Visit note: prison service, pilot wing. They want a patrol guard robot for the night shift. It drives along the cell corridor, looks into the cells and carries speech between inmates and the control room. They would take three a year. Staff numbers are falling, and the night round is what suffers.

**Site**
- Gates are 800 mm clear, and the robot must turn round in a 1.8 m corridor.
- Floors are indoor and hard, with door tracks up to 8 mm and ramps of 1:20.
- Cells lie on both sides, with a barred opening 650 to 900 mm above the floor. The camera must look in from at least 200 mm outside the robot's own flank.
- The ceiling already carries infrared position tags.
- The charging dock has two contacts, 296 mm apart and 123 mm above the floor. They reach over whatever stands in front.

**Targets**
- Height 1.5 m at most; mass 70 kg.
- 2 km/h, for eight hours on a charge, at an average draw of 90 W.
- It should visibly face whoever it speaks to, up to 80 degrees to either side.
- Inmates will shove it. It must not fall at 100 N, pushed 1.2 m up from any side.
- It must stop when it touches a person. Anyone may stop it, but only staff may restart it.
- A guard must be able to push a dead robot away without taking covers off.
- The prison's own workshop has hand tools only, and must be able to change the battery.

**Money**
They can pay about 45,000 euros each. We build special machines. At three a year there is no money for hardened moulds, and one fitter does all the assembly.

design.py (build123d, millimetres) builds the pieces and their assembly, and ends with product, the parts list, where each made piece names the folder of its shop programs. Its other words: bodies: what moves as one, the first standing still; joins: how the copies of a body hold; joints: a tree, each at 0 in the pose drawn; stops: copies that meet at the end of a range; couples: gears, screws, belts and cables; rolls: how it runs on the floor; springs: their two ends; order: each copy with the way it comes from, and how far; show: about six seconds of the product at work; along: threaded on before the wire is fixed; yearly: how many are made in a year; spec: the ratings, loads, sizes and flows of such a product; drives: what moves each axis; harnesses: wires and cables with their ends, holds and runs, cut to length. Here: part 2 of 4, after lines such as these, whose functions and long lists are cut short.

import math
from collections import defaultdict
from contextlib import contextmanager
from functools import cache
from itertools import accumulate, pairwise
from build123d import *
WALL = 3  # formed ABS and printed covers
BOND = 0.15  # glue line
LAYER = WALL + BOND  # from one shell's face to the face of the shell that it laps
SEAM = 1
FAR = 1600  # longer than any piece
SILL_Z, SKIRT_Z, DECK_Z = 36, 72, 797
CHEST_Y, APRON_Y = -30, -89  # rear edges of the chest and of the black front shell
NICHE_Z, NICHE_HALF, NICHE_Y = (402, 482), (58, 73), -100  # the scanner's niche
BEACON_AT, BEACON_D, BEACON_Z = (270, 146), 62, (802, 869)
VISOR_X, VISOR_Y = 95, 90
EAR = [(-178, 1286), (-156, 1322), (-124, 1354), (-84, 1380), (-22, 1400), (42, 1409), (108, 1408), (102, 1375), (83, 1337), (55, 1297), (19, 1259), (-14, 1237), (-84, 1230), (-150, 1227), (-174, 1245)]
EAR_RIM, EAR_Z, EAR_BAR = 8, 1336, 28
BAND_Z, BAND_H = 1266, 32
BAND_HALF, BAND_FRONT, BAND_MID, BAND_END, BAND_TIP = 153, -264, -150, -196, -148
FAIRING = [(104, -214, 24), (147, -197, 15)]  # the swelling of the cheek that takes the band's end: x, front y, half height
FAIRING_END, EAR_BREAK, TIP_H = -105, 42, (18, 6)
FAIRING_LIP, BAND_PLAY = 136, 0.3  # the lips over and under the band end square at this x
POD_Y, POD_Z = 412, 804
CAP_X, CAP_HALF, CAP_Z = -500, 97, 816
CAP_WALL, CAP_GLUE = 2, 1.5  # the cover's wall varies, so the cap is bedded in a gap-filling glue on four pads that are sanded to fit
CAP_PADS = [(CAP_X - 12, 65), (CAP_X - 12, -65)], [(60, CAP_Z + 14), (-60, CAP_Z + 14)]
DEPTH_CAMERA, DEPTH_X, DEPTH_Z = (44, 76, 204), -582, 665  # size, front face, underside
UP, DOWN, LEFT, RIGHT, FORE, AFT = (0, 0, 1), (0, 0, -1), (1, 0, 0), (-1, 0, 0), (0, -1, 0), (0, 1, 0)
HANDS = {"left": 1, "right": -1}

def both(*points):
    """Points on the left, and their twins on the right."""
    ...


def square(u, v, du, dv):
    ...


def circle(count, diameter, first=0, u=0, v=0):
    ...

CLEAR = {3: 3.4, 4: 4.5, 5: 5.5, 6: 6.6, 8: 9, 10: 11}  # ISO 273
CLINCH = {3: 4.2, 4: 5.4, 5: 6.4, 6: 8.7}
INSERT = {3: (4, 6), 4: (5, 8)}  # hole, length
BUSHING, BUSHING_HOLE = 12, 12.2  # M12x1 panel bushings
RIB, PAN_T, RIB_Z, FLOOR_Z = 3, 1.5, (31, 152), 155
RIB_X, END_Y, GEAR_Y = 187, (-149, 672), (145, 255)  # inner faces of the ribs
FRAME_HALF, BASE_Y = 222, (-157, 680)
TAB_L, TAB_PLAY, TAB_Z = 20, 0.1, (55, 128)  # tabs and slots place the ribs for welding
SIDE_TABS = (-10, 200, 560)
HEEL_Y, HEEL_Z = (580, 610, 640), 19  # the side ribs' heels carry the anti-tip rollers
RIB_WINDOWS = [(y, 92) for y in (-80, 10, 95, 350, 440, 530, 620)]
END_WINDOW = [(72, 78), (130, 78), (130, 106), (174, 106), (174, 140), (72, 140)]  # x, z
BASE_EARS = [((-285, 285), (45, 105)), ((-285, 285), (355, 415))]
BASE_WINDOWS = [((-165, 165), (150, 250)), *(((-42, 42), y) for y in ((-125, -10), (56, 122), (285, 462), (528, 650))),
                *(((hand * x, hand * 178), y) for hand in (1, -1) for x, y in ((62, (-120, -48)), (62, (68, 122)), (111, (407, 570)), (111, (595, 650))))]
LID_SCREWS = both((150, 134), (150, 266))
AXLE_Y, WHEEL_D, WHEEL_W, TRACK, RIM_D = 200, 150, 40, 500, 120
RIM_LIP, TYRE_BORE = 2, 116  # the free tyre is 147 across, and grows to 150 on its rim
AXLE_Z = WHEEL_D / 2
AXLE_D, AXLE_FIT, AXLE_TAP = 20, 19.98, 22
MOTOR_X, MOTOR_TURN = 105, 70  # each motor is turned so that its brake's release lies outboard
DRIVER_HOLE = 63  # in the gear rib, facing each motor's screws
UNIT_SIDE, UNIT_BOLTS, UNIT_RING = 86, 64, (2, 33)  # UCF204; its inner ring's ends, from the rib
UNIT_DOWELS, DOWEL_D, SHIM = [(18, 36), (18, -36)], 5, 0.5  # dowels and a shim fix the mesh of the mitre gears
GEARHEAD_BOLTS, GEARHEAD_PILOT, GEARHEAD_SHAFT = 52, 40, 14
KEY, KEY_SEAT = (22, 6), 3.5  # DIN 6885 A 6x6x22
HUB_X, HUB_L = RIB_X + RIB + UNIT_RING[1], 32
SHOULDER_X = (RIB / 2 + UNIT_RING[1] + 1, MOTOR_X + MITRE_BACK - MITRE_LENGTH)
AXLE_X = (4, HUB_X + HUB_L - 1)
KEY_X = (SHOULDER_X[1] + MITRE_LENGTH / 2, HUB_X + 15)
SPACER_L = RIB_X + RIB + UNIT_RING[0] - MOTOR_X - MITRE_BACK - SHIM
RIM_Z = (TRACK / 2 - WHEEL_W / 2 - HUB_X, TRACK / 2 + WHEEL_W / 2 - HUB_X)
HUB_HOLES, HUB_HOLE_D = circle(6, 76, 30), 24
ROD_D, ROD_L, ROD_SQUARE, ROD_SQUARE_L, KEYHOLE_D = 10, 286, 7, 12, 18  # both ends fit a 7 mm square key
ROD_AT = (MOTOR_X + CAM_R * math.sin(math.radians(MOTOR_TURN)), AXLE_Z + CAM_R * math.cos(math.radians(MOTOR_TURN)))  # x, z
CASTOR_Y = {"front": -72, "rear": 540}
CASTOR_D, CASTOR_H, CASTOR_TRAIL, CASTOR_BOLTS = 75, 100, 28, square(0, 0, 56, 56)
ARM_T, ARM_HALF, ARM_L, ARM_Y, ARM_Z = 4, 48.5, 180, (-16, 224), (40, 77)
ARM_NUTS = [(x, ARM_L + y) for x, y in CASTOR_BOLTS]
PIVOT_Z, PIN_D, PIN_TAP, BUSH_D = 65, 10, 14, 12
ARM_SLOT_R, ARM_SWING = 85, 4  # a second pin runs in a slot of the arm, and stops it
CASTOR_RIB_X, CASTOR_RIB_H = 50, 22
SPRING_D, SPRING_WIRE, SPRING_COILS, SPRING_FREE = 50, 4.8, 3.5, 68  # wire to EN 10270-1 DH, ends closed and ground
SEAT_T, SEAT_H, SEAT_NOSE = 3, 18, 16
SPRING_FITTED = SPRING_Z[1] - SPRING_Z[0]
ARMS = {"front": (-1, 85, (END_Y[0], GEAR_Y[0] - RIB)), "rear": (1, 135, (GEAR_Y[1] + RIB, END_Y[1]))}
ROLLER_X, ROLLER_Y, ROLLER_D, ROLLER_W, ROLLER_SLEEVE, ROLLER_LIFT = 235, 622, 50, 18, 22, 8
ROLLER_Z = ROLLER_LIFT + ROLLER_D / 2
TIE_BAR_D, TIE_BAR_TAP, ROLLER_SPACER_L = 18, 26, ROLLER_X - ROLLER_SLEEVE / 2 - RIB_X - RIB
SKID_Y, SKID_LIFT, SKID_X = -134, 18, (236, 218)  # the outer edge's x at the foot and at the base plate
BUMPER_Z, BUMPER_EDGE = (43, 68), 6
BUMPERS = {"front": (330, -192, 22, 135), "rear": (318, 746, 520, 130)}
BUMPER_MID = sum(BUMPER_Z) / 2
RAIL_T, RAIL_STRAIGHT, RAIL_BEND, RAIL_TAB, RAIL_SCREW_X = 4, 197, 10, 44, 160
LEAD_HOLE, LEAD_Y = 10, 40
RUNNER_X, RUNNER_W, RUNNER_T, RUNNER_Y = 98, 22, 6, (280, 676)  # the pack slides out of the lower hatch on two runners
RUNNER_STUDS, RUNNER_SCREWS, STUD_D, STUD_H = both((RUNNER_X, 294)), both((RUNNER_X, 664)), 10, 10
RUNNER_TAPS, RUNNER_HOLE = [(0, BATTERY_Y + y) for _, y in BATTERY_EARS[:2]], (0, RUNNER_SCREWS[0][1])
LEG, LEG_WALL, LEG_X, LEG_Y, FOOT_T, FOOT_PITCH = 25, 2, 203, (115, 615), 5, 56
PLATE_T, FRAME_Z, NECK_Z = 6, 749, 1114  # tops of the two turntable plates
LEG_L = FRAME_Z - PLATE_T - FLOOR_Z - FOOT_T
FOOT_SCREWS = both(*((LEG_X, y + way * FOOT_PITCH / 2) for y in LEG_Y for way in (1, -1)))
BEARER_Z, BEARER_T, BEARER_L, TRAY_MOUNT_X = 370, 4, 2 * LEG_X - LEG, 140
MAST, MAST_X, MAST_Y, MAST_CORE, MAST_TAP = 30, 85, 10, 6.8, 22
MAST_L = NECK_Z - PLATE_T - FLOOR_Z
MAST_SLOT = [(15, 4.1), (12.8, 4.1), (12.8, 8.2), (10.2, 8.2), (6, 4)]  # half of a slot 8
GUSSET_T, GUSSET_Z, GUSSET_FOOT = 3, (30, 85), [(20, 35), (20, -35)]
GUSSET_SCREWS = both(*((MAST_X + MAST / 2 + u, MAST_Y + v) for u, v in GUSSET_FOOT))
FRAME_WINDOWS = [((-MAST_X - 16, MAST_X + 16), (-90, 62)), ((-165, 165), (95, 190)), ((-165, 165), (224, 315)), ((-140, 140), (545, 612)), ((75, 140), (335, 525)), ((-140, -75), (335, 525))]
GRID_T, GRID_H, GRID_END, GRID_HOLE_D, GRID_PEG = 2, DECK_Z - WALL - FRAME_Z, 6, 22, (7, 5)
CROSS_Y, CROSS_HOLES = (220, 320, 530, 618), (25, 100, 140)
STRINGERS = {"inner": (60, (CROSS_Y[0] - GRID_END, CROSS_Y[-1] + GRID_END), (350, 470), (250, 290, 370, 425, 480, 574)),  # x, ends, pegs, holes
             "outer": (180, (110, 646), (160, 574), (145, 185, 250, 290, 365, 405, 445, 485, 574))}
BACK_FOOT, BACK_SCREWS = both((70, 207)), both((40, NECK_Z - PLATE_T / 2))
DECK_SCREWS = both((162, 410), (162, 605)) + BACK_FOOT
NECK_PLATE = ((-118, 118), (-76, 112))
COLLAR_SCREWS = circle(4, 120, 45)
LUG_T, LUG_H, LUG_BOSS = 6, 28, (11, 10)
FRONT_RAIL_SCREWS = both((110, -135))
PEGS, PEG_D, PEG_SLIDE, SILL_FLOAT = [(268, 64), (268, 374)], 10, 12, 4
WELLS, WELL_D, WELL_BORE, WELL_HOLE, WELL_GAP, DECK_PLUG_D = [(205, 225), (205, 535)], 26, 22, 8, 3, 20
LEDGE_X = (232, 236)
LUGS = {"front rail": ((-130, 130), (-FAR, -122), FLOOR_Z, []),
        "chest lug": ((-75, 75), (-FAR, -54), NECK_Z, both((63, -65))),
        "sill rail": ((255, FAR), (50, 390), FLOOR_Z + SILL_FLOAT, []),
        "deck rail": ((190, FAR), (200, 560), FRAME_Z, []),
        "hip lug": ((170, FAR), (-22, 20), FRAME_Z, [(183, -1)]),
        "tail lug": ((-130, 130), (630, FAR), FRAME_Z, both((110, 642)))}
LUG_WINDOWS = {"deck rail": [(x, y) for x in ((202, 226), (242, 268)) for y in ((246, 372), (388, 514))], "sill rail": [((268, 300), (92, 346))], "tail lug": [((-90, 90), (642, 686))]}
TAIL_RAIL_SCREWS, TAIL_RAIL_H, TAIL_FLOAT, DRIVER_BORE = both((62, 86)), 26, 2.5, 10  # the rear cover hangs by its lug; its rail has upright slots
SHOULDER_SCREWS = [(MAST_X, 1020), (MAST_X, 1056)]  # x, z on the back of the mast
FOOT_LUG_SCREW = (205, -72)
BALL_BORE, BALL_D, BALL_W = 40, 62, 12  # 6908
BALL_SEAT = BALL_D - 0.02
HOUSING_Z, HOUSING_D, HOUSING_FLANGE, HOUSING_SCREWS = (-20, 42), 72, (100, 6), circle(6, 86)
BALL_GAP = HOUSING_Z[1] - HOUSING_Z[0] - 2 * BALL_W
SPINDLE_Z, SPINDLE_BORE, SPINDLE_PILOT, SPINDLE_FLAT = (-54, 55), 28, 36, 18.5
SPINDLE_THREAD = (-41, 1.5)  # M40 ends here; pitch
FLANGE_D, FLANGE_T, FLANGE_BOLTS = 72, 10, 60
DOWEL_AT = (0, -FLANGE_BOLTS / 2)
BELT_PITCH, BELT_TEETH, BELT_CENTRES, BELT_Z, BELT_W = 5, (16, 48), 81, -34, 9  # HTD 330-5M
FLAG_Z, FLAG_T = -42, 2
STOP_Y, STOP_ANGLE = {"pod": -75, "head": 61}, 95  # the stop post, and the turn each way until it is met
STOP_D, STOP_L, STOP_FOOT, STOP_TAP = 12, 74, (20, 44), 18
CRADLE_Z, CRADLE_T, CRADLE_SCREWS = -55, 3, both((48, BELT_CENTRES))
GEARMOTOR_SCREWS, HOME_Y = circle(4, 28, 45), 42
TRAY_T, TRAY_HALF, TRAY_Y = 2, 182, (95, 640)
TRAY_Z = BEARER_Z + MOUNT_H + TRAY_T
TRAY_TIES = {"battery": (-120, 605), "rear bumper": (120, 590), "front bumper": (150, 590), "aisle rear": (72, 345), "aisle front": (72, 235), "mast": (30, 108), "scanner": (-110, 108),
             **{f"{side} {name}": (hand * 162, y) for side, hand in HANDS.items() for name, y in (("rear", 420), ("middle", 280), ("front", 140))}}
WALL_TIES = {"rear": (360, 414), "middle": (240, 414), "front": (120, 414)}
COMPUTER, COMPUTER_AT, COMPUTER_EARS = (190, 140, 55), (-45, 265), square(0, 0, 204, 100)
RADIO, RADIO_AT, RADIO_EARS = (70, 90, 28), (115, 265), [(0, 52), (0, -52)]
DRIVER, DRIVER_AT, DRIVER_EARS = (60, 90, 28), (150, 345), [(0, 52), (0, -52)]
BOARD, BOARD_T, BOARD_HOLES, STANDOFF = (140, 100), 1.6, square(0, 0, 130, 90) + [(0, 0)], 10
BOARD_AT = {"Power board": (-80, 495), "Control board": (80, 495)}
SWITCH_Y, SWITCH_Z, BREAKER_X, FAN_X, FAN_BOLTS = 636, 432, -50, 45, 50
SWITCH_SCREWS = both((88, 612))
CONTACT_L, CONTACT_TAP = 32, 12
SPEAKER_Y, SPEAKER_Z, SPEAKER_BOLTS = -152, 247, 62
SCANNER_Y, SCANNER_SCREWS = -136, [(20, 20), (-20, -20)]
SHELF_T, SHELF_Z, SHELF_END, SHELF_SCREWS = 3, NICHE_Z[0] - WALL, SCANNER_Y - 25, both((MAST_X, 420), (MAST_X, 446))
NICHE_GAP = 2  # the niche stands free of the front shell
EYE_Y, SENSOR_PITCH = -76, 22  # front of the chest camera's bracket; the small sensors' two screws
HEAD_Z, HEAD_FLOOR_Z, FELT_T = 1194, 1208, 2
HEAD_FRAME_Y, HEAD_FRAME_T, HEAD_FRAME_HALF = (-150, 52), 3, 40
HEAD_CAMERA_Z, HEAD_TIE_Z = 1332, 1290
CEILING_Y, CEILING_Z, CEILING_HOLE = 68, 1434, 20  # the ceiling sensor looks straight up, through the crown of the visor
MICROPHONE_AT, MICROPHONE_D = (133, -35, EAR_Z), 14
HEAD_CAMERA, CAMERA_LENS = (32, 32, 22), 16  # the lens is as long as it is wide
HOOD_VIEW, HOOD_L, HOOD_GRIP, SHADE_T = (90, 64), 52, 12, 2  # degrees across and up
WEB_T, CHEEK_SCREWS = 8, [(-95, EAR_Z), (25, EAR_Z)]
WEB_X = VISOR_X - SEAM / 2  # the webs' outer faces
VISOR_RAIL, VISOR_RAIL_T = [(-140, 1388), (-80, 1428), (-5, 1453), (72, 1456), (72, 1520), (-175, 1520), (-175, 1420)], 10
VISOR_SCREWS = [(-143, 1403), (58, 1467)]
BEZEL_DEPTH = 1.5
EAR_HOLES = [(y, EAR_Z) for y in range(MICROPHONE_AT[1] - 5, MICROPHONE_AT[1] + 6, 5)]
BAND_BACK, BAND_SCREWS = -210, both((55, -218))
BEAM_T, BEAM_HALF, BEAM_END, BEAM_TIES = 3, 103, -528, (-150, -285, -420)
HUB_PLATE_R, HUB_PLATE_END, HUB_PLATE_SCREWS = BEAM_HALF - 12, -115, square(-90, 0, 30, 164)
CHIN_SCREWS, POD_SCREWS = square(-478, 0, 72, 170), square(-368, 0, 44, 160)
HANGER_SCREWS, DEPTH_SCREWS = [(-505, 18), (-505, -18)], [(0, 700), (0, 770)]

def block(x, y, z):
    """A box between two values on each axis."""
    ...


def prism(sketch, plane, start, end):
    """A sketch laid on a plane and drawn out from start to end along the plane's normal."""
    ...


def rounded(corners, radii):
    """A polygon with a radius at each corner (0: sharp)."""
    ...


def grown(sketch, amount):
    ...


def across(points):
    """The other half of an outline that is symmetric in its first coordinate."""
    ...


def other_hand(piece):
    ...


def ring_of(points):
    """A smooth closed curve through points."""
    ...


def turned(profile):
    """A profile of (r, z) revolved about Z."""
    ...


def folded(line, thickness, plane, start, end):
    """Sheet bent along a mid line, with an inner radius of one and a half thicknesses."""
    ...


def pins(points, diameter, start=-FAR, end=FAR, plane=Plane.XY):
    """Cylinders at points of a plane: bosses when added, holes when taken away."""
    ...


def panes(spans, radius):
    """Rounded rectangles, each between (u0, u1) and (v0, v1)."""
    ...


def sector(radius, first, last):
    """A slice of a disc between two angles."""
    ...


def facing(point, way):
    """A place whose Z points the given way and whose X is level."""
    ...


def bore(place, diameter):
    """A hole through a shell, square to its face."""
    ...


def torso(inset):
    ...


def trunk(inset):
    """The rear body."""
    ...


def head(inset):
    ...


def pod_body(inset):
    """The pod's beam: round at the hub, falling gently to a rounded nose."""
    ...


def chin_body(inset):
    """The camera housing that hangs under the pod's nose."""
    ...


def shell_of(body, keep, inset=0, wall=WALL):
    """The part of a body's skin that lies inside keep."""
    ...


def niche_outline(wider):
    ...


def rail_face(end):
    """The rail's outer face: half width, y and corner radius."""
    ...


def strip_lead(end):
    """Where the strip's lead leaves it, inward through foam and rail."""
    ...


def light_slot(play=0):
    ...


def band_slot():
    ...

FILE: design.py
def make_lens_hood():
    """It reaches from the head camera's lens to the visor, and keeps out all light from inside the head"""
    lens = Plane(facing((0, HEAD_FRAME_Y[0] - HEAD_CAMERA[2] - CAMERA_LENS, HEAD_CAMERA_Z), FORE))
    with BuildPart() as part:
        for wall, mode in ((1.5 * SHADE_T, Mode.ADD), (0, Mode.SUBTRACT)):
            for out in (0, HOOD_L):
                with BuildSketch(lens.offset(out)):
                    RectangleRounded(*(CAMERA_LENS + 1 + 2 * (wall + out * math.tan(math.radians(view / 2))) for view in HOOD_VIEW), CAMERA_LENS / 2 + wall)
            loft(ruled=True, mode=mode)
        add(lens.location * stack(-HOOD_GRIP, (CAMERA_LENS + 3 * SHADE_T, 0), hole=CAMERA_LENS + BOND))
        add(head(WALL + SEAM), mode=Mode.INTERSECT)
    return part.part


@cache
def make_visor_rail_left():
    with BuildPart() as part:
        add(prism(rounded(VISOR_RAIL, 4), Plane.YZ, WEB_X - WEB_T - VISOR_RAIL_T, WEB_X - WEB_T) & head(LAYER))
        add(pins(VISOR_SCREWS, INSERT[4][0], plane=Plane.YZ), mode=Mode.SUBTRACT)
    return part.part


def make_visor_rail_right():
    return other_hand(make_visor_rail_left())


def ear_outline(wider):
    """The ear's rim, broken at the light band, and the microphone bar across it."""
    ear = Face(ring_of([Vector(*point) for point in EAR]))
    with BuildSketch() as opening:
        add(grown(ear, -EAR_RIM / 2 - wider))
        with Locations((0, EAR_Z)):
            Rectangle(FAR, EAR_BAR + 2 * wider, mode=Mode.SUBTRACT)
    with BuildSketch() as outline:
        add(grown(ear, EAR_RIM / 2 + wider))
        add(opening.sketch, mode=Mode.SUBTRACT)
        with Locations((BAND_END, BAND_Z)):
            Rectangle(2 * (BAND_TIP - BAND_END), EAR_BREAK - 2 * wider, mode=Mode.SUBTRACT)
    return outline.sketch


def tip_outline(longer=0):
    front = BAND_END + 1
    taper = (TIP_H[0] - TIP_H[1]) / (BAND_TIP - front)
    side = [(front - longer, (TIP_H[0] + taper * longer) / 2), (BAND_TIP, TIP_H[1] / 2)]
    return rounded([(y, -z) for y, z in side] + side[::-1], [1, 2.5, 2.5, 1])


def fairing():
    with BuildPart() as part:
        for x, front, half in FAIRING:
            with BuildSketch(Plane.YZ.offset(x)), Locations((front, BAND_Z)):
                Rectangle(FAIRING_END - front, 2 * half, align=(Align.MIN, Align.CENTER))
        loft(ruled=True)
        fillet(part.faces().sort_by(Axis.X)[-1].edges().sort_by(SortBy.LENGTH)[2:], 6)
        add(block((FAIRING_LIP, FAR), (-FAR, BAND_END + BAND_PLAY), (0, FAR)), mode=Mode.SUBTRACT)
    return part.part


def make_band_tip():
    with BuildPart() as part:
        extrude(tip_outline(), WALL, dir=UP)
        fillet(part.edges().group_by(Axis.Z)[-1], 0.8)
    return part.part


@cache
def make_cheek_left():
    with BuildPart() as part:
        add(shell_of(head, block((VISOR_X, FAR), (-FAR, FAR), (0, FAR))))
        add(fairing() - head(WALL - 0.6))
        add(prism(Pos(0, BAND_Z) * grown(tip_outline(WALL), 0.3), Plane.YZ, FAIRING[1][0] - BEZEL_DEPTH, FAR), mode=Mode.SUBTRACT)  # the tip's seat, open to the band's slot
        add(pins(CHEEK_SCREWS, 15, VISOR_X - SEAM / 2, FAR, Plane.YZ) & head(WALL - 0.6))
        add(pins([MICROPHONE_AT[1:]], MICROPHONE_D + 5, MICROPHONE_AT[0], FAR, Plane.YZ) & head(WALL - 0.6))
        add(pins([MICROPHONE_AT[1:]], MICROPHONE_D + BOND, 0, MICROPHONE_AT[0] + 12, Plane.YZ), mode=Mode.SUBTRACT)
        add(prism(ear_outline(0.3), Plane.YZ, VISOR_X + 1, 200) - head(BEZEL_DEPTH + BOND / 2), mode=Mode.SUBTRACT)
        add([band_slot(), pins(CHEEK_SCREWS, 10, VISOR_X + 3.5, FAR, Plane.YZ), pins(EAR_HOLES, 3, plane=Plane.YZ)], mode=Mode.SUBTRACT)
        add(pins(CHEEK_SCREWS, CLEAR[4], plane=Plane.YZ), mode=Mode.SUBTRACT)
    return part.part


def make_cheek_right():
    return other_hand(make_cheek_left())


@cache
def make_ear_bezel_left():
    with BuildPart() as part:
        add(prism(ear_outline(0), Plane.YZ, VISOR_X + 1, 200) & head(BEZEL_DEPTH - WALL))
        add(head(BEZEL_DEPTH), mode=Mode.SUBTRACT)
        add(pins(EAR_HOLES, 3, plane=Plane.YZ), mode=Mode.SUBTRACT)
        add(pins(CHEEK_SCREWS, 5, plane=Plane.YZ), mode=Mode.SUBTRACT)  # a key reaches the cheek's captive screws
    return part.part


def make_ear_bezel_right():
    return other_hand(make_ear_bezel_left())


@cache
def make_beacon_foot_left():
    with BuildPart() as part:
        with Locations((*BEACON_AT, BEACON_Z[0])):
            Cone(BEACON_D / 2 + 6, BEACON_D / 2 + 2, 40, align=(Align.CENTER, Align.CENTER, Align.MAX))
        add(trunk(-BOND), mode=Mode.SUBTRACT)
        add(pins([BEACON_AT], BUSHING + 0.5), mode=Mode.SUBTRACT)
    return part.part


def make_beacon_foot_right():
    return other_hand(make_beacon_foot_left())


def make_scanner_niche():
    with BuildPart() as part:
        add(prism(niche_outline(14), Plane.XZ, 153, FAR))
        split(bisect_by=Plane.XY.offset(SHELF_Z))
        add(prism(niche_outline(WALL), Plane.XZ, -NICHE_Y - WALL, FAR))
        add(torso(LAYER + WALL + NICHE_GAP), mode=Mode.INTERSECT)
        add(prism(niche_outline(0), Plane.XZ, -NICHE_Y, FAR), mode=Mode.SUBTRACT)
        add(pins([(0, NICHE_Z[0] + 15)], 22, plane=Plane.XZ), mode=Mode.SUBTRACT)
        add(pins(moved(SCANNER_SCREWS, (0, SCANNER_Y)), CLEAR[3], 0, NICHE_Z[0]), mode=Mode.SUBTRACT)
    return part.part


def make_speaker_baffle():
    with BuildPart() as part:
        add(prism(panes([((-42, 42), (SPEAKER_Z - 45, SPEAKER_Z + 45))], 6), Plane.XZ, -SPEAKER_Y, FAR) & torso(2 * LAYER))
        add(pins([(0, SPEAKER_Z)], 72, plane=Plane.XZ), mode=Mode.SUBTRACT)
        add(pins(square(0, SPEAKER_Z, SPEAKER_BOLTS, SPEAKER_BOLTS), INSERT[3][0], -SPEAKER_Y, 8 - SPEAKER_Y, Plane.XZ), mode=Mode.SUBTRACT)
    return part.part


def camera_slot():
    half = DEPTH_CAMERA[1] / 2 + SEAM
    return block((-FAR, DEPTH_X + DEPTH_CAMERA[0] + SEAM), (-half, half), (DEPTH_Z - SEAM, DEPTH_Z + DEPTH_CAMERA[2] + SEAM))


def make_pod_chin():
    """Parted from the formed pod cover, which could not be drawn with it"""
    with BuildPart() as part:
        add(shell_of(chin_body, block((-FAR, 0), (-FAR, FAR), (0, POD_Z - SEAM / 2))))
        for x, y in CHIN_SCREWS:
            add(prism(panes([((x - 6, x + 6), (y - math.copysign(6, y), math.copysign(FAR, y)))], 5), Plane.XY, POD_Z - 14, POD_Z - 1) & chin_body(1))
        add(pins(CHIN_SCREWS, 10, POD_Z - 2, POD_Z))
        add([camera_slot(), pins(CHIN_SCREWS, INSERT[4][0], POD_Z - 11, POD_Z)], mode=Mode.SUBTRACT)
    return part.part


def make_pod_cap():
    with BuildPart() as part:
        add(shell_of(pod_body, block((-FAR, CAP_X), (-CAP_HALF, CAP_HALF), (CAP_Z, FAR)), -CAP_WALL - CAP_GLUE, CAP_WALL))
        pads = [pins(CAP_PADS[0], 14, CAP_Z, FAR), pins(CAP_PADS[1], 14, -FAR, CAP_X, Plane.YZ)]
        add([shell_of(pod_body, pad, -CAP_GLUE - 1, CAP_GLUE + 1 - BOND) for pad in pads])
        add(camera_slot(), mode=Mode.SUBTRACT)
    return part.part


def make_pod_rib():
    low = POD_Z + 42
    with BuildPart() as part:
        add(block((-402, -60), (-FAR, FAR), (low, low + LUG_H)) & pod_body(LAYER))
        add([block((-334, 0), (-100, 100), (0, FAR)), block((-398, -338), (-100, 100), (low + 4, FAR))], mode=Mode.SUBTRACT)
        add(pins(POD_SCREWS, 14, POD_Z + BEAM_T, low + 1))
        add(pins(POD_SCREWS, INSERT[4][0], 0, POD_Z + BEAM_T + 11), mode=Mode.SUBTRACT)
    return part.part


def make_nut_block():
    with BuildPart() as part:
        Box(18, 30, 10, align=(Align.CENTER, Align.CENTER, Align.MAX))
        Hole(INSERT[4][0] / 2)
    return part.part


def lug(name, body, inset=LAYER):
    """A foot that stands on the frame, with a pad that follows the shell, a rib at each end, and its bosses."""
    x, y, z, screws = LUGS[name]
    between = [(low + 4, high - 4) if high - low < FAR / 2 else (low - 1, high + 1) for low, high in (x, y)]
    with BuildPart() as part:
        add(block(x, y, (z, z + LUG_H)) & body(inset))
        add(block(*between, (z + LUG_T, z + LUG_H + 1)) & body(inset + 4), mode=Mode.SUBTRACT)
        if screws:
            add(pins(screws, LUG_BOSS[0], z, z + LUG_BOSS[1]))
            add(pins(screws, INSERT[4][0]), mode=Mode.SUBTRACT)
        if name in LUG_WINDOWS:
            add(prism(panes(LUG_WINDOWS[name], 10), Plane.XY, z, z + LUG_T), mode=Mode.SUBTRACT)
    return part.part


def make_front_rail():
    with BuildPart() as part:
        add(lug("front rail", torso, 2 * LAYER))
        add(pins(FRONT_RAIL_SCREWS, CLEAR[4]), mode=Mode.SUBTRACT)
    return part.part


def make_chest_lug():
    return lug("chest lug", torso)


def make_tail_rail():
    """Two hollow bosses reach from the rear cover to the end rib; a driver goes in through the cover."""
    (x, z), rib = TAIL_RAIL_SCREWS[0], END_Y[1] + RIB

    def slots(width, start):
        with BuildSketch() as sketch:
            with Locations(*TAIL_RAIL_SCREWS):
                SlotCenterToCenter(2 * TAIL_FLOAT, width, rotation=90)
        return prism(sketch.sketch, Plane.XZ, -FAR, -start)

    with BuildPart() as part:
        add(block((-2 * x, 2 * x), (rib, FAR), (z - TAIL_RAIL_H / 2, z + TAIL_RAIL_H / 2)) - trunk(LAYER + 4))
        add([slots(DRIVER_BORE + 8, rib), block((-x, x), (rib, FAR), (z - 2, z + 2))])
        add(trunk(LAYER), mode=Mode.INTERSECT)
        add([slots(CLEAR[5], rib), slots(DRIVER_BORE, rib + LUG_T)], mode=Mode.SUBTRACT)
    return part.part


def make_tail_lug():
    return lug("tail lug", trunk)


@cache
def make_sill_rail_left():
    tip, root = RIB_Z[1] - SILL_FLOAT - 2, FLOOR_Z + SILL_FLOAT
    peg = turned([(0, tip), (PEG_D / 2 - 1.5, tip), (PEG_D / 2, tip + 1.5), (PEG_D / 2, root), (0, root)])
    with BuildPart() as part:
        add(lug("sill rail", trunk))
        with Locations(*PEGS):
            add(peg)
    return part.part


def make_sill_rail_right():
    return other_hand(make_sill_rail_left())


@cache
def make_deck_rail_left():
    y, floor = LUGS["deck rail"][1], FRAME_Z + LUG_T
    with BuildPart() as part:
        add(lug("deck rail", trunk))
        add([block(LEDGE_X, y, (FRAME_Z, DECK_Z)) & trunk(LAYER), pins(WELLS, WELL_D, FRAME_Z, DECK_Z - WALL - WELL_GAP)])
        add([pins(WELLS, WELL_BORE, floor, FAR), pins(WELLS, WELL_HOLE)], mode=Mode.SUBTRACT)
    return part.part


def make_deck_rail_right():
    return other_hand(make_deck_rail_left())


@cache
def make_hip_lug_left():
    return lug("hip lug", torso)


def make_hip_lug_right():
    return other_hand(make_hip_lug_left())


@cache
def make_shoulder_lug_left():
    """It reaches behind the mast, where a driver comes in through the torso's back."""
    (x, low), (_, high) = SHOULDER_SCREWS
    y, z, middle = MAST_Y + MAST / 2, (low - 9, high + 9), (low + high) / 2
    with BuildPart() as part:
        add(block((x, 300), (y - 30, y + 40), z) - torso(LAYER + 4))
        add(block((x - 10, 300), (y, y + LUG_T), z))
        add(prism(rounded([(x - 10, y), (200, y), (200, y + 40), (x - 10, y + LUG_T + 4)], 0), Plane.XY, middle - 2, middle + 2))
        add(torso(LAYER), mode=Mode.INTERSECT)
        add(pins(SHOULDER_SCREWS, CLEAR[5], plane=Plane.XZ), mode=Mode.SUBTRACT)
    return part.part


def make_shoulder_lug_right():
    return other_hand(make_shoulder_lug_left())


@cache
def make_foot_lug_left():
    """Its pad fills the gap behind the foot of the flank, and its arm passes behind the front shell's edge to the base plate."""
    x, y = FOOT_LUG_SCREW
    arm = (APRON_Y + SEAM, APRON_Y + SEAM + 4)
    with BuildPart() as part:
        add(block((x, 400), (arm[0] - 44, arm[1]), (SKIRT_Z + 10, FLOOR_Z + 3 * LUG_H)) - torso(LAYER - 0.6))
        add([block((x - 10, 400), arm, (FLOOR_Z, FLOOR_Z + LUG_H)), block((x - 10, FRAME_HALF), (arm[0], y + 10), (FLOOR_Z, FLOOR_Z + LUG_T))])
        add(torso(0), mode=Mode.INTERSECT)
        add(pins([FOOT_LUG_SCREW], CLEAR[4]), mode=Mode.SUBTRACT)
    return part.part


def make_foot_lug_right():
    return other_hand(make_foot_lug_left())


# ---- Laser-cut plates
def plate(outline, thickness, holes, windows=None):
    """A flat piece on z = 0; holes are (points, diameter)."""
    with BuildPart() as part:
        with BuildSketch():
            add(outline)
            if windows:
                add(windows, mode=Mode.SUBTRACT)
        extrude(amount=thickness, dir=UP)
        for points, diameter in holes:
            with Locations(*points):
                Hole(diameter / 2)
    return part.part


def tie_slots(points, plane=Plane.XY, start=-FAR, end=FAR):
    """A pair of slots for a cable tie at each point."""
    with BuildSketch() as slots:
        with Locations(*points), GridLocations(10, 0, 2, 1):
            SlotOverall(8, 3.2, rotation=90)
    return prism(slots.sketch, plane, start, end)


def lug_screws(z):
    """The screws of all lugs that stand on the plate at z."""
    return sorted({point for _, _, foot, screws in LUGS.values() if foot == z for point in both(*screws)})


def moved(points, to):
    return [(u + to[0], v + to[1]) for u, v in points]


BASE_NUTS = {4: LID_SCREWS + both(*moved(DRIVER_EARS, DRIVER_AT), FOOT_LUG_SCREW) + FRONT_RAIL_SCREWS, 5: FOOT_SCREWS + GUSSET_SCREWS + RUNNER_STUDS + RUNNER_SCREWS}
UNIT_HOLES = square(AXLE_Y, AXLE_Z, UNIT_BOLTS, UNIT_BOLTS)
DOWEL_HOLES = [(AXLE_Y + y, AXLE_Z + z) for z, y in UNIT_DOWELS]
RAIL_TAB_Y = {end: tip - ARMS[end][0] * (RAIL_TAB - 12) for end, (_, _, tip, _) in BUMPERS.items()}


def arm_place(end):
    """On the floor under the pivot, with Y along the arm."""
    way = ARMS[end][0]
    return Pos(0, CASTOR_Y[end] - way * ARM_L) * Rot(0, 0, 90 - 90 * way)


def arm_pins(end):
    """The pivot and the stop pin: y, z."""
    y = arm_place(end).position.Y
    return [(y, PIVOT_Z), (y + ARMS[end][0] * ARM_SLOT_R, PIVOT_Z)]


def spring_y(end):
    return (arm_place(end) * Pos(0, ARMS[end][1])).position.Y


def castor_rib_tabs(end):
    return arm_pins(end)[0][0], CASTOR_Y[end]


def tabs(points, upright):
    """Tabs that stand out by one thickness from a rib's upright or level edge."""
    with BuildSketch() as sketch:
        with Locations(*points):
            RectangleRounded(TAB_L, 2 * RIB, 0.8, rotation=90 * upright)
    return sketch.sketch


def tab_slots(points):
    with BuildSketch() as sketch:
        with Locations(*points):
            Rectangle(RIB + 2 * TAB_PLAY, TAB_L + 2 * TAB_PLAY)
    return sketch.sketch


def peg_slots():
    """A sill rail's peg goes in from the side, and forward into its seat."""
    half, slots = PEG_D / 2 + 0.3, []
    for x, y in PEGS:
        gate, edge = y + PEG_SLIDE, BASE_EARS[0][0][1]
        slot = [(x - half, y - half - SILL_FLOAT), (x + half, y - half - SILL_FLOAT), (x + half, gate - half), (edge + 1, gate - half - 2), (edge + 1, gate + half + 2), (x - half, gate + half)]
        slots += [rounded(slot, [5, 5, 2, 0, 0, 5]), rounded(across(slot), [5, 0, 0, 2, 5, 5])]
    return slots


def make_base_plate():
    outline = panes([((-FRAME_HALF, FRAME_HALF), BASE_Y), *BASE_EARS], 20)
    holes = [(BASE_NUTS[4], CLINCH[4]), (BASE_NUTS[5], CLINCH[5]), ([(0, spring_y(end)) for end in ARMS], CLEAR[5]), (both((MAST_X, MAST_Y)), CLEAR[8])]
    slots = both(*((RIB_X + RIB / 2, y) for y in SIDE_TABS), *((CASTOR_RIB_X + RIB / 2, y) for end in ARMS for y in castor_rib_tabs(end)))
    return plate(outline, RIB, holes, [panes(BASE_WINDOWS, 8), tab_slots(slots), *peg_slots()])


def make_side_rib():
    (front, back), (low, high) = END_Y, RIB_Z
    outline = rounded([(front, low), *zip(HEEL_Y, (low, HEEL_Z, HEEL_Z)), (back, low), (back, high), (front, high)], [2, 20, 20, 10, 2, 2, 2])
    holes = [([(AXLE_Y, AXLE_Z)], 68), (UNIT_HOLES, CLEAR[10]), (DOWEL_HOLES, DOWEL_D), (RIB_WINDOWS, 78), ([(y, BUMPER_MID) for y in RAIL_TAB_Y.values()], CLINCH[5]),
             ([(ROLLER_Y, ROLLER_Z)], CLEAR[8])]
    slots = tab_slots([(y, z) for y in (GEAR_Y[0] - RIB / 2, GEAR_Y[1] + RIB / 2) for z in TAB_Z])
    return plate(outline + tabs([(y, high) for y in SIDE_TABS], False), RIB, holes, slots)


def tabbed_rib(ends):
    return panes([(ends, RIB_Z)], 2) + tabs([(end, z) for end in ends for z in TAB_Z], True)


def make_centre_rib():
    return plate(tabbed_rib(GEAR_Y), RIB, [([(AXLE_Y, AXLE_Z)], 30), (UNIT_HOLES, CLEAR[10]), (DOWEL_HOLES, DOWEL_D)])


def cross_rib(holes):
    return plate(tabbed_rib((-RIB_X, RIB_X)), RIB, holes, tab_slots([(0, z) for z in TAB_Z]))


def make_gear_rib():
    return cross_rib([(both((MOTOR_X, AXLE_Z)), DRIVER_HOLE)])


def make_motor_rib():
    return cross_rib([(both((MOTOR_X, AXLE_Z)), GEARHEAD_PILOT + 0.2), (both(*circle(4, GEARHEAD_BOLTS, 45 - MOTOR_TURN, MOTOR_X, AXLE_Z)), CLEAR[5])])


def castor_rib(end):
    """It stiffens the base plate beside the spring, and its lobe carries the arm's two pins."""
    (front, back), high = ARMS[end][2], RIB_Z[1]
    (near, _), (far, _) = sorted(arm_pins(end))
    low, foot = high - CASTOR_RIB_H, PIVOT_Z - 13
    outline = rounded([(front, low), (near - 24, low), (near - 12, foot), (far + 12, foot), (far + 24, low), (back, low), (back, high), (front, high)], [2, 6, 12, 12, 6, 2, 2, 2])
    window = panes([((near + 6, far - 6), (PIVOT_Z + 20, low - 2))], 12)
    return plate(outline + tabs([(y, high) for y in castor_rib_tabs(end)], False), RIB, [(arm_pins(end), CLEAR[6])], window)


def make_front_castor_rib():
    return castor_rib("front")


def make_rear_castor_rib():
    return castor_rib("rear")


def make_end_rib():
    holes = [(both((RAIL_SCREW_X, BUMPER_MID)), CLEAR[5]), (TAIL_RAIL_SCREWS, CLINCH[5]), (both(ROD_AT), BUSH_D)]
    windows = [panes([((-52, 52), (78, 140))], 12), rounded(END_WINDOW, 12), rounded(across(END_WINDOW), 12)]
    return plate(panes([((-RIB_X - 2 * RIB, RIB_X + 2 * RIB), RIB_Z)], 2), RIB, holes, windows)


def make_front_skid():
    """It stands against the side rib's outer face, under the base plate."""
    rib, (foot, top) = RIB_X + RIB, SKID_X
    return plate(rounded([(rib, SKID_LIFT), (foot, SKID_LIFT), (top, RIB_Z[1]), (rib, RIB_Z[1])], [6, 8, 2, 2]), RIB, [])


def make_gear_pan():
    return plate(panes([((-RIB_X - RIB / 2, RIB_X + RIB / 2), (GEAR_Y[0] - RIB / 2, GEAR_Y[1] + RIB / 2))], 2), PAN_T, [])


def make_gear_lid():
    return plate(panes([((-174, 174), (125, 275))], 8), TRAY_T, [(LID_SCREWS, CLEAR[4])])


def make_battery_runner():
    """Its forked nose slides under the head of a stud."""
    half, seat = STUD_D / 2 + 0.3, RUNNER_STUDS[0][1] + STUD_D / 2 + 1
    side = [(half + 3, RUNNER_Y[0] - 1), (half, RUNNER_Y[0] + 6), (half, seat)]
    holes = [(RUNNER_TAPS, 5), ([RUNNER_HOLE], CLEAR[5])]
    return plate(panes([((-RUNNER_W / 2, RUNNER_W / 2), RUNNER_Y)], 2), RUNNER_T, holes, rounded(side + across(side), [0, 0, 5, 5, 0, 0]))


def make_leg_foot():
    return plate(panes([((-18, 18), (-38, 38))], 5), FOOT_T, [([(0, FOOT_PITCH / 2), (0, -FOOT_PITCH / 2)], CLEAR[5]), ([(0, 0)], 8)])


def turntable_holes(body, y, z):
    """The cut holes of the plate at z, whose turntable is at y."""
    return [([(0, y)], HOUSING_D + 0.2), ([(0, y + STOP_Y[body])], CLEAR[8]), (lug_screws(z), CLEAR[4])]


def cradle_slots(y):
    with BuildSketch() as slots:
        with Locations(*moved(CRADLE_SCREWS, (0, y))):
            SlotCenterToCenter(6, 4.8, rotation=90)
    return slots.sketch


FRAME_TAPS = {4: moved(HOUSING_SCREWS, (0, POD_Y)) + DECK_SCREWS, 5: GUSSET_SCREWS, 6: both(*WELLS)}
NECK_TAPS = {4: HOUSING_SCREWS + COLLAR_SCREWS}


def make_frame_plate():
    half = [(FRAME_HALF - 22, -42), (FRAME_HALF, 80), (FRAME_HALF, 655)]
    pegs = both(*((x, y) for x, _, along, _ in STRINGERS.values() for y in along))
    holes = turntable_holes("pod", POD_Y, FRAME_Z) + [(points, d) for d, points in FRAME_TAPS.items()] + [(pegs, GRID_PEG[0] + 1)]
    return plate(rounded(half + across(half), 15), PLATE_T, holes, [panes(FRAME_WINDOWS, 12), cradle_slots(POD_Y)])


def half_laps(places, edge):
    """Slots that reach from one edge of a web to its middle."""
    with BuildSketch() as slots:
        with Locations(*((place, edge) for place in places)):
            Rectangle(GRID_T + 2 * TAB_PLAY, GRID_H + 4 * TAB_PLAY)
    return slots.sketch


def stringer(name):
    _, ends, pegs, holes = STRINGERS[name]
    with BuildSketch() as outline:
        add(panes([(ends, (0, GRID_H))], 2))
        with Locations(*((y, 0) for y in pegs)):
            RectangleRounded(GRID_PEG[0], 2 * GRID_PEG[1], 0.8)
    return plate(outline.sketch, GRID_T, [([(y, GRID_H / 2) for y in holes], GRID_HOLE_D)], half_laps(CROSS_Y, GRID_H))


def make_inner_stringer():
    return stringer("inner")


def make_outer_stringer():
    return stringer("outer")


def make_cross_web():
    crossings = [hand * x for x, *_ in STRINGERS.values() for hand in HANDS.values()]
    half = max(crossings) + GRID_END
    return plate(panes([((-half, half), (0, GRID_H))], 2), GRID_T, [(both(*((x, GRID_H / 2) for x in CROSS_HOLES)), GRID_HOLE_D)], half_laps(crossings, 0))


def make_neck_plate():
    with BuildPart() as part:
        add(plate(panes([NECK_PLATE], 45), PLATE_T, turntable_holes("head", 0, NECK_Z) + [(NECK_TAPS[4], 4), (both((MAST_X, MAST_Y)), CLEAR[8])], cradle_slots(0)))
        add(pins([(x, PLATE_T / 2) for x, _ in BACK_SCREWS], 3, -NECK_PLATE[1][1], 12 - NECK_PLATE[1][1], Plane.XZ), mode=Mode.SUBTRACT)
    return part.part


def make_home_flag():
    """It covers the home sensor for one half of the travel, so that its edge marks the middle."""
    with BuildSketch() as outline:
        Circle(30)
        add(sector(HOME_Y + 5, 90, 100 + STOP_ANGLE))
    with BuildSketch() as eye:
        Circle(BALL_BORE / 2 + 0.1)
        add(panes([((-30, 30), (-40, -SPINDLE_FLAT - 0.1))], 1), mode=Mode.SUBTRACT)
    return plate(outline.sketch, FLAG_T, [], eye.sketch)

POD_HUB_HOLES = [([(0, 0)], SPINDLE_PILOT + 0.2), (circle(6, FLANGE_BOLTS, 90), CLEAR[4]), ([(FLANGE_BOLTS / 2, 0)], 4.2)]


def stop_slot():
    with BuildSketch() as slot:
        SlotArc(Edge.make_circle(abs(STOP_Y["pod"]), start_angle=-STOP_ANGLE, end_angle=STOP_ANGLE), STOP_D + 2)
    return slot.sketch


def make_hub_plate():
    """It carries the pod beam's walls to the spindle, and its slot ends on the stop post."""
    with BuildSketch() as outline:
        Circle(HUB_PLATE_R)
        add(rounded([(HUB_PLATE_END, HUB_PLATE_R), (HUB_PLATE_END, -HUB_PLATE_R), (0, -HUB_PLATE_R), (0, HUB_PLATE_R)], [5, 5, 0, 0]))
    return plate(outline.sketch, PLATE_T, POD_HUB_HOLES + [(HUB_PLATE_SCREWS, 4)], stop_slot())


# ---- Bent pieces: mid line, thickness, plane of the line
def hat(half, height, brim, t):
    """The mid line of a hat that is 2 x half wide and height high inside, with its brims on v = 0."""
    side = [(brim, t / 2), (half + t / 2, t / 2), (half + t / 2, height + t / 2)]
    return side + across(side)


def channel(half, height, t):
    side = [(half - t / 2, height), (half - t / 2, t / 2)]
    return side + across(side)


FOLDS = {"castor arm": ([(x, CASTOR_H + ARM_T - z) for x, z in channel(ARM_HALF, CASTOR_H + ARM_T - ARM_Z[0], ARM_T)], ARM_T, Plane.XZ),
         "gusset": ([(GUSSET_T / 2, 104), (GUSSET_T / 2, GUSSET_T / 2), (32, GUSSET_T / 2)], GUSSET_T, Plane.XZ),
         "tray": (channel(TRAY_HALF, 42, TRAY_T), TRAY_T, Plane.XZ),
         "switch panel": ([(SWITCH_Y - 36, 1), (SWITCH_Y - 1, 1), (SWITCH_Y - 1, 82)], 2, Plane.YZ),
         "motor cradle": ([(x, -PLATE_T - z) for x, z in hat(28, -CRADLE_Z - CRADLE_T - PLATE_T, 58, CRADLE_T)], CRADLE_T, Plane.XZ),
         "eye bracket": ([(x, MAST_Y - MAST / 2 - y) for x, y in hat(52, MAST_Y - MAST / 2 - EYE_Y - 2, MAST_X + 14, 2)], 2, Plane.XY),
         "scanner bracket": ([(SHELF_END, SHELF_Z - SHELF_T / 2), *((MAST_Y - (MAST + SHELF_T) / 2, z) for z in (SHELF_Z - SHELF_T / 2, SHELF_SCREWS[1][1] + 10))], SHELF_T, Plane.YZ),
         "head frame": ([(HEAD_FRAME_Y[0] + 1.5, 148), (HEAD_FRAME_Y[0] + 1.5, 1.5), (HEAD_FRAME_Y[1] + 1.5, 1.5),
                         *((y, CEILING_Z - HEAD_FLOOR_Z - 1.5) for y in (HEAD_FRAME_Y[1] + 1.5, CEILING_Y + 16))], HEAD_FRAME_T, Plane.YZ),
         "pod beam": (channel(BEAM_HALF, 36, BEAM_T), BEAM_T, Plane.YZ),
         "camera hanger": ([(-490, POD_Z + BEAM_T + 1.5), (DEPTH_X + DEPTH_CAMERA[0] + 1.5, POD_Z + BEAM_T + 1.5), (DEPTH_X + DEPTH_CAMERA[0] + 1.5, 686)], 3, Plane.XZ)}


def undrilled_arm():
    (root, tip), (deep, shallow), top = ARM_Y, ARM_Z, CASTOR_H + ARM_T
    side = [(root, PIVOT_Z - 14), (ARM_SLOT_R - 12, deep), (ARM_SLOT_R + 16, deep), (ARM_SLOT_R + 36, shallow), (tip, shallow), (tip, top), (root, top)]  # the wheel swivels under the shallow part
    play = math.degrees(0.5 / ARM_SLOT_R)
    with BuildSketch() as slot:
        with Locations((0, PIVOT_Z)):
            SlotArc(Edge.make_circle(ARM_SLOT_R, start_angle=play - ARM_SWING, end_angle=-play), PIN_D + 1)
    with BuildPart() as part:
        add(folded(*FOLDS["castor arm"], -tip, -root))
        add(prism(rounded(side, [12, 20, 12, 12, 4, 0, 0]) - slot.sketch, Plane.YZ, -FAR, FAR), mode=Mode.INTERSECT)
        add(prism(panes([((-26, 26), (0, 58))], 10), Plane.XY, 0, FAR), mode=Mode.SUBTRACT)
        add(pins([(0, arm[1]) for arm in ARMS.values()], CLEAR[5]), mode=Mode.SUBTRACT)
    return part.part


def make_castor_arm():
    with BuildPart() as part:
        add(undrilled_arm())
        add([pins([(0, PIVOT_Z)], BUSH_D, plane=Plane.YZ), pins(ARM_NUTS, CLINCH[6])], mode=Mode.SUBTRACT)
    return part.part


def rail_line(end):
    """The corners of a bumper rail's mid line, from its left tab to its right, and the radius at each bend."""
    way, tip, (half, face, radius) = ARMS[end][0], BUMPERS[end][2], rail_face(end)
    rib, wing, turn = RIB_X + RIB + RAIL_T / 2, half - RAIL_T / 2, tip + way * RAIL_T / 2
    side = [(rib, tip - way * RAIL_TAB), (rib, turn), (wing, turn), (wing, face - way * RAIL_T / 2)]
    radii = [RAIL_BEND, RAIL_BEND, radius - RAIL_T / 2]
    return side + across(side), radii + radii[::-1]


def rail_holes(end):
    face = rail_face(end)[1]
    holes = [(rail_lead(end), LEAD_HOLE)]
    for hand in HANDS.values():
        holes += [(facing((hand * RAIL_SCREW_X, face, BUMPER_MID), (0, ARMS[end][0], 0)), CLINCH[5]), (rail_tab(end, hand), CLEAR[5])]
    return holes


def rail_lead(end):
    return facing((rail_face(end)[0], *strip_lead(end)[1:]), LEFT)


def rail_tab(end, hand):
    return facing((hand * (RIB_X + RIB + RAIL_T), RAIL_TAB_Y[end], BUMPER_MID), (hand, 0, 0))


def bumper_rail(end):
    corners, radii = rail_line(end)
    with BuildPart() as part:
        with BuildSketch(Plane.XY.offset(BUMPER_Z[0])):
            with BuildLine():
                FilletPolyline(*corners, radius=radii)
            trace(line_width=RAIL_T)
        extrude(amount=BUMPER_Z[1] - BUMPER_Z[0], dir=UP)
        add([bore(*hole) for hole in rail_holes(end)], mode=Mode.SUBTRACT)
    return part.part


def make_front_bumper_rail():
    return bumper_rail("front")


def make_rear_bumper_rail():
    return bumper_rail("rear")


def make_gusset():
    with BuildPart() as part:
        add(folded(*FOLDS["gusset"], -48, 48))
        side = [(48, -1), (48, 22), (MAST / 2, 104)]
        add(prism(rounded(side + across(side), 0), Plane.YZ, -1, 40), mode=Mode.INTERSECT)
        add([pins(GUSSET_FOOT, CLEAR[5]), pins([(0, z) for z in GUSSET_Z], CLEAR[5], plane=Plane.YZ)], mode=Mode.SUBTRACT)
    return part.part


TRAY_NUTS = moved(COMPUTER_EARS, COMPUTER_AT) + moved(RADIO_EARS, RADIO_AT) + SWITCH_SCREWS
TRAY_STANDOFFS = [point for at in BOARD_AT.values() for point in moved(BOARD_HOLES, at)]
TRAY_MOUNTS = both(*((TRAY_MOUNT_X, y) for y in LEG_Y))


def make_tray():
    with BuildPart() as part:
        add(folded(*FOLDS["tray"], -TRAY_Y[1], -TRAY_Y[0]))
        add([pins(TRAY_NUTS, CLINCH[4]), pins(TRAY_STANDOFFS, CLINCH[3]), pins(TRAY_MOUNTS, CLEAR[6]), tie_slots(TRAY_TIES.values())], mode=Mode.SUBTRACT)
        add(tie_slots([(z - TRAY_Z + TRAY_T, y) for y, z in WALL_TIES.values()], Plane.ZY), mode=Mode.SUBTRACT)
    return part.part


def make_switch_panel():
    z = SWITCH_Z - TRAY_Z
    with BuildPart() as part:
        add(folded(*FOLDS["switch panel"], -100, 100))
        add(pins(SWITCH_SCREWS, CLEAR[4]), mode=Mode.SUBTRACT)
        for points, diameter in (([(BREAKER_X, z)], BUSHING_HOLE), ([(FAN_X, z)], 56), (square(FAN_X, z, FAN_BOLTS, FAN_BOLTS), CLEAR[4])):
            add(pins(points, diameter, plane=Plane.XZ), mode=Mode.SUBTRACT)
    return part.part


def make_motor_cradle():
    with BuildPart() as part:
        add(folded(*FOLDS["motor cradle"], -BELT_CENTRES - 21, 21 - BELT_CENTRES))
        add(prism(panes([((-12, 12), (HOME_Y - 9, BELT_CENTRES))], 5), Plane.XY, CRADLE_Z, CRADLE_Z + CRADLE_T))
        for points, diameter in (([(0, BELT_CENTRES)], 16.2), (moved(GEARMOTOR_SCREWS, (0, BELT_CENTRES)), CLEAR[3]), ([(0, HOME_Y)], 8.2), (CRADLE_SCREWS, CLINCH[4])):
            add(pins(points, diameter), mode=Mode.SUBTRACT)
    return part.part


def make_eye_bracket():
    with BuildPart() as part:
        add(folded(*FOLDS["eye bracket"], -13, 13))
        add([pins(both((MAST_X, 0)), CLEAR[5], plane=Plane.XZ), pins(both((SENSOR_PITCH / 2, 0)), CLEAR[3], plane=Plane.XZ)], mode=Mode.SUBTRACT)
    return part.part


def make_scanner_bracket():
    half, back = MAST_X + MAST / 2, MAST_Y - MAST / 2
    side = [(32, SHELF_END), (half, back - 25), (half, back + 1)]
    with BuildPart() as part:
        add(folded(*FOLDS["scanner bracket"], -half, half))
        add(prism(rounded(side + across(side), [6, 0, 0, 0, 0, 6]) - panes([((-42, 42), (NICHE_Y + 18, back - 20))], 12), Plane.XY, 0, FAR), mode=Mode.INTERSECT)
        add([pins(SHELF_SCREWS, CLEAR[5], plane=Plane.XZ), pins(moved(SCANNER_SCREWS, (0, SCANNER_Y)), CLEAR[3])], mode=Mode.SUBTRACT)
        add(prism(panes([((MAST - half, half - MAST), (SHELF_Z + 24, FAR))], 10), Plane.XZ, 0, 20), mode=Mode.SUBTRACT)
    return part.part


def make_head_frame():
    with BuildPart() as part:
        add(folded(*FOLDS["head frame"], -HEAD_FRAME_HALF, HEAD_FRAME_HALF))
        add([pins([(0, 0)], SPINDLE_PILOT), pins(circle(6, FLANGE_BOLTS), CLEAR[4])], mode=Mode.SUBTRACT)
        add(pins(both((SENSOR_PITCH / 2, HEAD_CAMERA_Z - HEAD_FLOOR_Z)), CLEAR[3], 0, FAR, Plane.XZ), mode=Mode.SUBTRACT)
        add(pins(both((SENSOR_PITCH / 2, CEILING_Y)), CLEAR[3]), mode=Mode.SUBTRACT)
        add(tie_slots([(0, HEAD_TIE_Z - HEAD_FLOOR_Z)], Plane.XZ, end=0), mode=Mode.SUBTRACT)
    return part.part


def make_pod_beam():
    with BuildPart() as part:
        add(folded(*FOLDS["pod beam"], BEAM_END, 0))
        add(pins([(0, 0)], 2 * HUB_PLATE_R, 0, BEAM_T))
        add(prism(stop_slot(), Plane.XY, 0, BEAM_T), mode=Mode.SUBTRACT)
        add(tie_slots([(0, -x) for x in BEAM_TIES], Plane.XY.rotated((0, 0, 90))), mode=Mode.SUBTRACT)
        for points, diameter in (*POD_HUB_HOLES, (CHIN_SCREWS + POD_SCREWS + HUB_PLATE_SCREWS, CLEAR[4]), (HANGER_SCREWS, CLINCH[4])):
            add(pins(points, diameter), mode=Mode.SUBTRACT)
    return part.part


def make_camera_hanger():
    with BuildPart() as part:
        add(folded(*FOLDS["camera hanger"], -30, 30))
        add([pins(HANGER_SCREWS, CLEAR[4]), pins(DEPTH_SCREWS, CLEAR[4], plane=Plane.YZ)], mode=Mode.SUBTRACT)
    return part.part


# ---- Sawn pieces
def make_leg():
    with BuildPart() as part:
        with BuildSketch():
            Rectangle(LEG, LEG)
            Rectangle(LEG - 2 * LEG_WALL, LEG - 2 * LEG_WALL, mode=Mode.SUBTRACT)
        extrude(amount=LEG_L)
    return part.part


def make_bearer():
    with BuildPart() as part:
        with BuildSketch(Plane.YZ):
            Rectangle(LEG, BEARER_T, align=Align.MIN)
            Rectangle(BEARER_T, LEG, align=Align.MIN)
        extrude(amount=BEARER_L / 2, both=True)
        with Locations(*both((TRAY_MOUNT_X, LEG / 2))):
            Hole(CLEAR[6] / 2)
    return part.part


def mast_section():
    """A 30 x 30 profile with four slots 8."""
    side = [(MAST / 2, 1 - MAST / 2), *((u, -v) for u, v in MAST_SLOT), *MAST_SLOT[::-1], (MAST / 2, MAST / 2 - 1)]
    return [(u * cos - v * sin, u * sin + v * cos) for cos, sin in ((1, 0), (0, 1), (-1, 0), (0, -1)) for u, v in side]


def make_mast_post():
    with BuildPart() as part:
        with BuildSketch():
            Polygon(*mast_section(), align=None)
            Circle(MAST_CORE / 2, mode=Mode.SUBTRACT)
        extrude(amount=MAST_L)
        add([pins([(0, 0)], 8, 0, MAST_TAP), pins([(0, 0)], 8, MAST_L - MAST_TAP, MAST_L)], mode=Mode.SUBTRACT)
    return part.part


# ---- Turned pieces
def stepped(start, *steps, lead=0.5):
    """A profile (r, z) from start through (diameter, end) steps, chamfered by lead at both ends; a bore takes a negative lead."""
    points, z = [], start
    for diameter, end in steps:
        points += [(diameter / 2, z), (diameter / 2, end)]
        z = end
    (first, _), (last, _) = points[0], points[-1]
    return [(first - lead, start), (first, start + abs(lead)), *points[1:-1], (last, z - abs(lead)), (last - lead, z)]


PIN_L = 2 * CASTOR_RIB_X
LIP_D, RIM_END = RIM_D + 2 * RIM_LIP, RIM_Z[1] + RIM_LIP
PROFILES = {  # outside, bore
    "axle": (stepped(AXLE_X[0], (AXLE_FIT, SHOULDER_X[0]), (25, SHOULDER_X[1]), (AXLE_FIT, AXLE_X[1]), lead=1), None),
    "axle spacer": (stepped(0, (28, SPACER_L)), stepped(0, (AXLE_D + 0.2, SPACER_L), lead=-0.5)),
    "wheel hub": (stepped(0, (30, RIM_Z[0] - RIM_LIP), (LIP_D, RIM_Z[0]), (RIM_D, RIM_Z[1]), (LIP_D, RIM_END)), stepped(0, (AXLE_D, HUB_L), (RIM_D - 10, RIM_END), lead=-0.5)),
    "castor pin": (stepped(0, (PIN_D, PIN_L)), None),
    "tie bar": (stepped(0, (TIE_BAR_D, 2 * RIB_X)), None),
    "roller spacer": (stepped(0, (TIE_BAR_D, ROLLER_SPACER_L)), [(4.2, 0), (4.2, ROLLER_SPACER_L)]),
    "release rod": (stepped(0, (ROD_D, ROD_L), lead=1), None),
    "spring seat": (stepped(0, (SPRING_D + 1, SEAT_T), (SPRING_D - 2 * SPRING_WIRE - 1, SEAT_T + SPRING_WIRE), (SEAT_NOSE, SEAT_H)), None),
    "battery stud": (stepped(0, (STUD_D, RUNNER_T + 0.3), (18, STUD_H)), [(CLEAR[5] / 2, 0), (CLEAR[5] / 2, STUD_H)]),
    "stop post": (stepped(0, STOP_FOOT, (STOP_D, STOP_L)), None),
    "bearing spacer": (stepped(0, (46, BALL_GAP)), stepped(0, (BALL_BORE + 0.2, BALL_GAP), lead=-0.5)),
    "turntable housing": (stepped(HOUSING_Z[0], (HOUSING_D, 0), HOUSING_FLANGE, (HOUSING_D, HOUSING_Z[1]), lead=1),
                          stepped(HOUSING_Z[0], (BALL_SEAT, HOUSING_Z[0] + BALL_W), (BALL_D - 5, HOUSING_Z[1] - BALL_W), (BALL_SEAT, HOUSING_Z[1]), lead=-0.5)),
    "spindle": (stepped(SPINDLE_Z[0], (BALL_BORE, SPINDLE_THREAD[0]), (BALL_BORE - 2.2, SPINDLE_THREAD[0] + 4), (BALL_BORE, HOUSING_Z[1]), (45, SPINDLE_Z[1] - FLANGE_T),
                        (FLANGE_D, SPINDLE_Z[1]), (SPINDLE_PILOT, SPINDLE_Z[1] + 2.5), lead=1), stepped(SPINDLE_Z[0], (SPINDLE_BORE, SPINDLE_Z[1] + 2.5), lead=-1))}


def blank(name):
    outside, inside = PROFILES[name]
    return turned(outside + (inside or [(0, outside[0][1]), (0, outside[-1][1])])[::-1])


def keyway(diameter):
    """DIN 6885 hub keyway toward +X: width, and reach from the axis."""
    width, depth = {14: (5, 2.3), 20: (6, 2.8)}[diameter]
    return width, diameter / 2 + depth


def keyway_slot(diameter):
    width, reach = keyway(diameter)
    return block((0, reach), (-width / 2, width / 2), (-FAR, FAR))


def make_axle():
    with BuildPart() as part:
        add(blank("axle"))
        with BuildSketch(Plane.YZ.offset(AXLE_D / 2 - KEY_SEAT)):
            with Locations(*((0, z) for z in KEY_X)):
                SlotOverall(*KEY, rotation=90)
        extrude(amount=KEY[1], mode=Mode.SUBTRACT)
        add(pins([(0, 0)], 8, AXLE_X[1] - AXLE_TAP, FAR), mode=Mode.SUBTRACT)
    return part.part


def make_axle_spacer():
    return blank("axle spacer")


def make_wheel_hub():
    with BuildPart() as part:
        add(blank("wheel hub"))
        add([keyway_slot(AXLE_D), pins(HUB_HOLES, HUB_HOLE_D)], mode=Mode.SUBTRACT)
    return part.part


def make_castor_pin():
    with BuildPart() as part:
        add(blank("castor pin"))
        add([pins([(0, 0)], 6, 0, PIN_TAP), pins([(0, 0)], 6, PIN_L - PIN_TAP, PIN_L)], mode=Mode.SUBTRACT)
    return part.part


def make_tie_bar():
    with BuildPart() as part:
        add(blank("tie bar"))
        add([pins([(0, 0)], 8, 0, TIE_BAR_TAP), pins([(0, 0)], 8, 2 * RIB_X - TIE_BAR_TAP, FAR)], mode=Mode.SUBTRACT)
    return part.part


def make_roller_spacer():
    return blank("roller spacer")


def make_release_rod():
    with BuildPart() as part:
        add(blank("release rod"))
        with BuildSketch(Plane.XY, Plane.XY.offset(ROD_L - ROD_SQUARE_L)):
            Circle(ROD_D)
            Rectangle(ROD_SQUARE, ROD_SQUARE, mode=Mode.SUBTRACT)
        extrude(amount=ROD_SQUARE_L, mode=Mode.SUBTRACT)
    return part.part


def make_spring_seat():
    with BuildPart() as part:
        add(blank("spring seat"))
        Hole(2.5)
    return part.part


def make_battery_stud():
    return blank("battery stud")


def make_stop_post():
    with BuildPart() as part:
        add(blank("stop post"))
        add(pins([(0, 0)], 8, 0, STOP_TAP), mode=Mode.SUBTRACT)
    return part.part


def make_bearing_spacer():
    return blank("bearing spacer")


def make_turntable_housing():
    with BuildPart() as part:
        add(blank("turntable housing"))
        add(pins(HOUSING_SCREWS, CLEAR[4]), mode=Mode.SUBTRACT)
    return part.part


def make_spindle():
    with BuildPart() as part:
        add(blank("spindle"))
        add(block((-20, 20), (-30, -SPINDLE_FLAT), (-FAR, HOUSING_Z[0] - 1)), mode=Mode.SUBTRACT)
        add(pins(circle(6, FLANGE_BOLTS) + [DOWEL_AT], 4), mode=Mode.SUBTRACT)
    return part.part


def make_castor_spring():
    with BuildPart() as part:
        with BuildSketch():
            Circle(SPRING_D / 2)
            Circle(SPRING_D / 2 - SPRING_WIRE, mode=Mode.SUBTRACT)
        extrude(amount=SPRING_FITTED)
    return part.part


CONTACT_PROFILE = [(BUSHING / 2 - 0.8, -CONTACT_L), (BUSHING / 2, 0.8 - CONTACT_L), (BUSHING / 2, -3), (BUSHING / 2 - 0.8, -3), (BUSHING / 2 - 0.8, 0), (9, 0), (9, 1.5), (8, 2.5)]


def make_charging_contact():
    with BuildPart() as part:
        add(turned([(0, -CONTACT_L), *CONTACT_PROFILE, (0, CONTACT_PROFILE[-1][1])]))
        add(pins([(0, 0)], 4, -CONTACT_L, CONTACT_TAP - CONTACT_L), mode=Mode.SUBTRACT)
    return part.part


# ---- Bare circuit boards
def board_outline():
    return panes([[(-side / 2, side / 2) for side in BOARD]], 2)


def light_board_outline():
    with BuildSketch() as outline:
        add(light_slot(1))
        split(bisect_by=Plane.XZ.offset(-BAND_END))
        fillet(outline.vertices().group_by(Axis.Y)[-1], 2)
    return outline.sketch


def bare_board(outline, holes):
    return plate(outline, BOARD_T, [(holes, 3.2)])


def make_power_board():
    return bare_board(board_outline(), BOARD_HOLES)


def make_control_board():
    return bare_board(board_outline(), BOARD_HOLES)


def make_light_board():
    return bare_board(light_board_outline(), BAND_SCREWS)


# ---- Standard parts
def hexagon(across_flats, start, end):
    with BuildPart() as part:
        with BuildSketch(Plane.XY.offset(start)):
            RegularPolygon(across_flats / 2, 6, major_radius=False)
        extrude(amount=end - start)
    return part.part
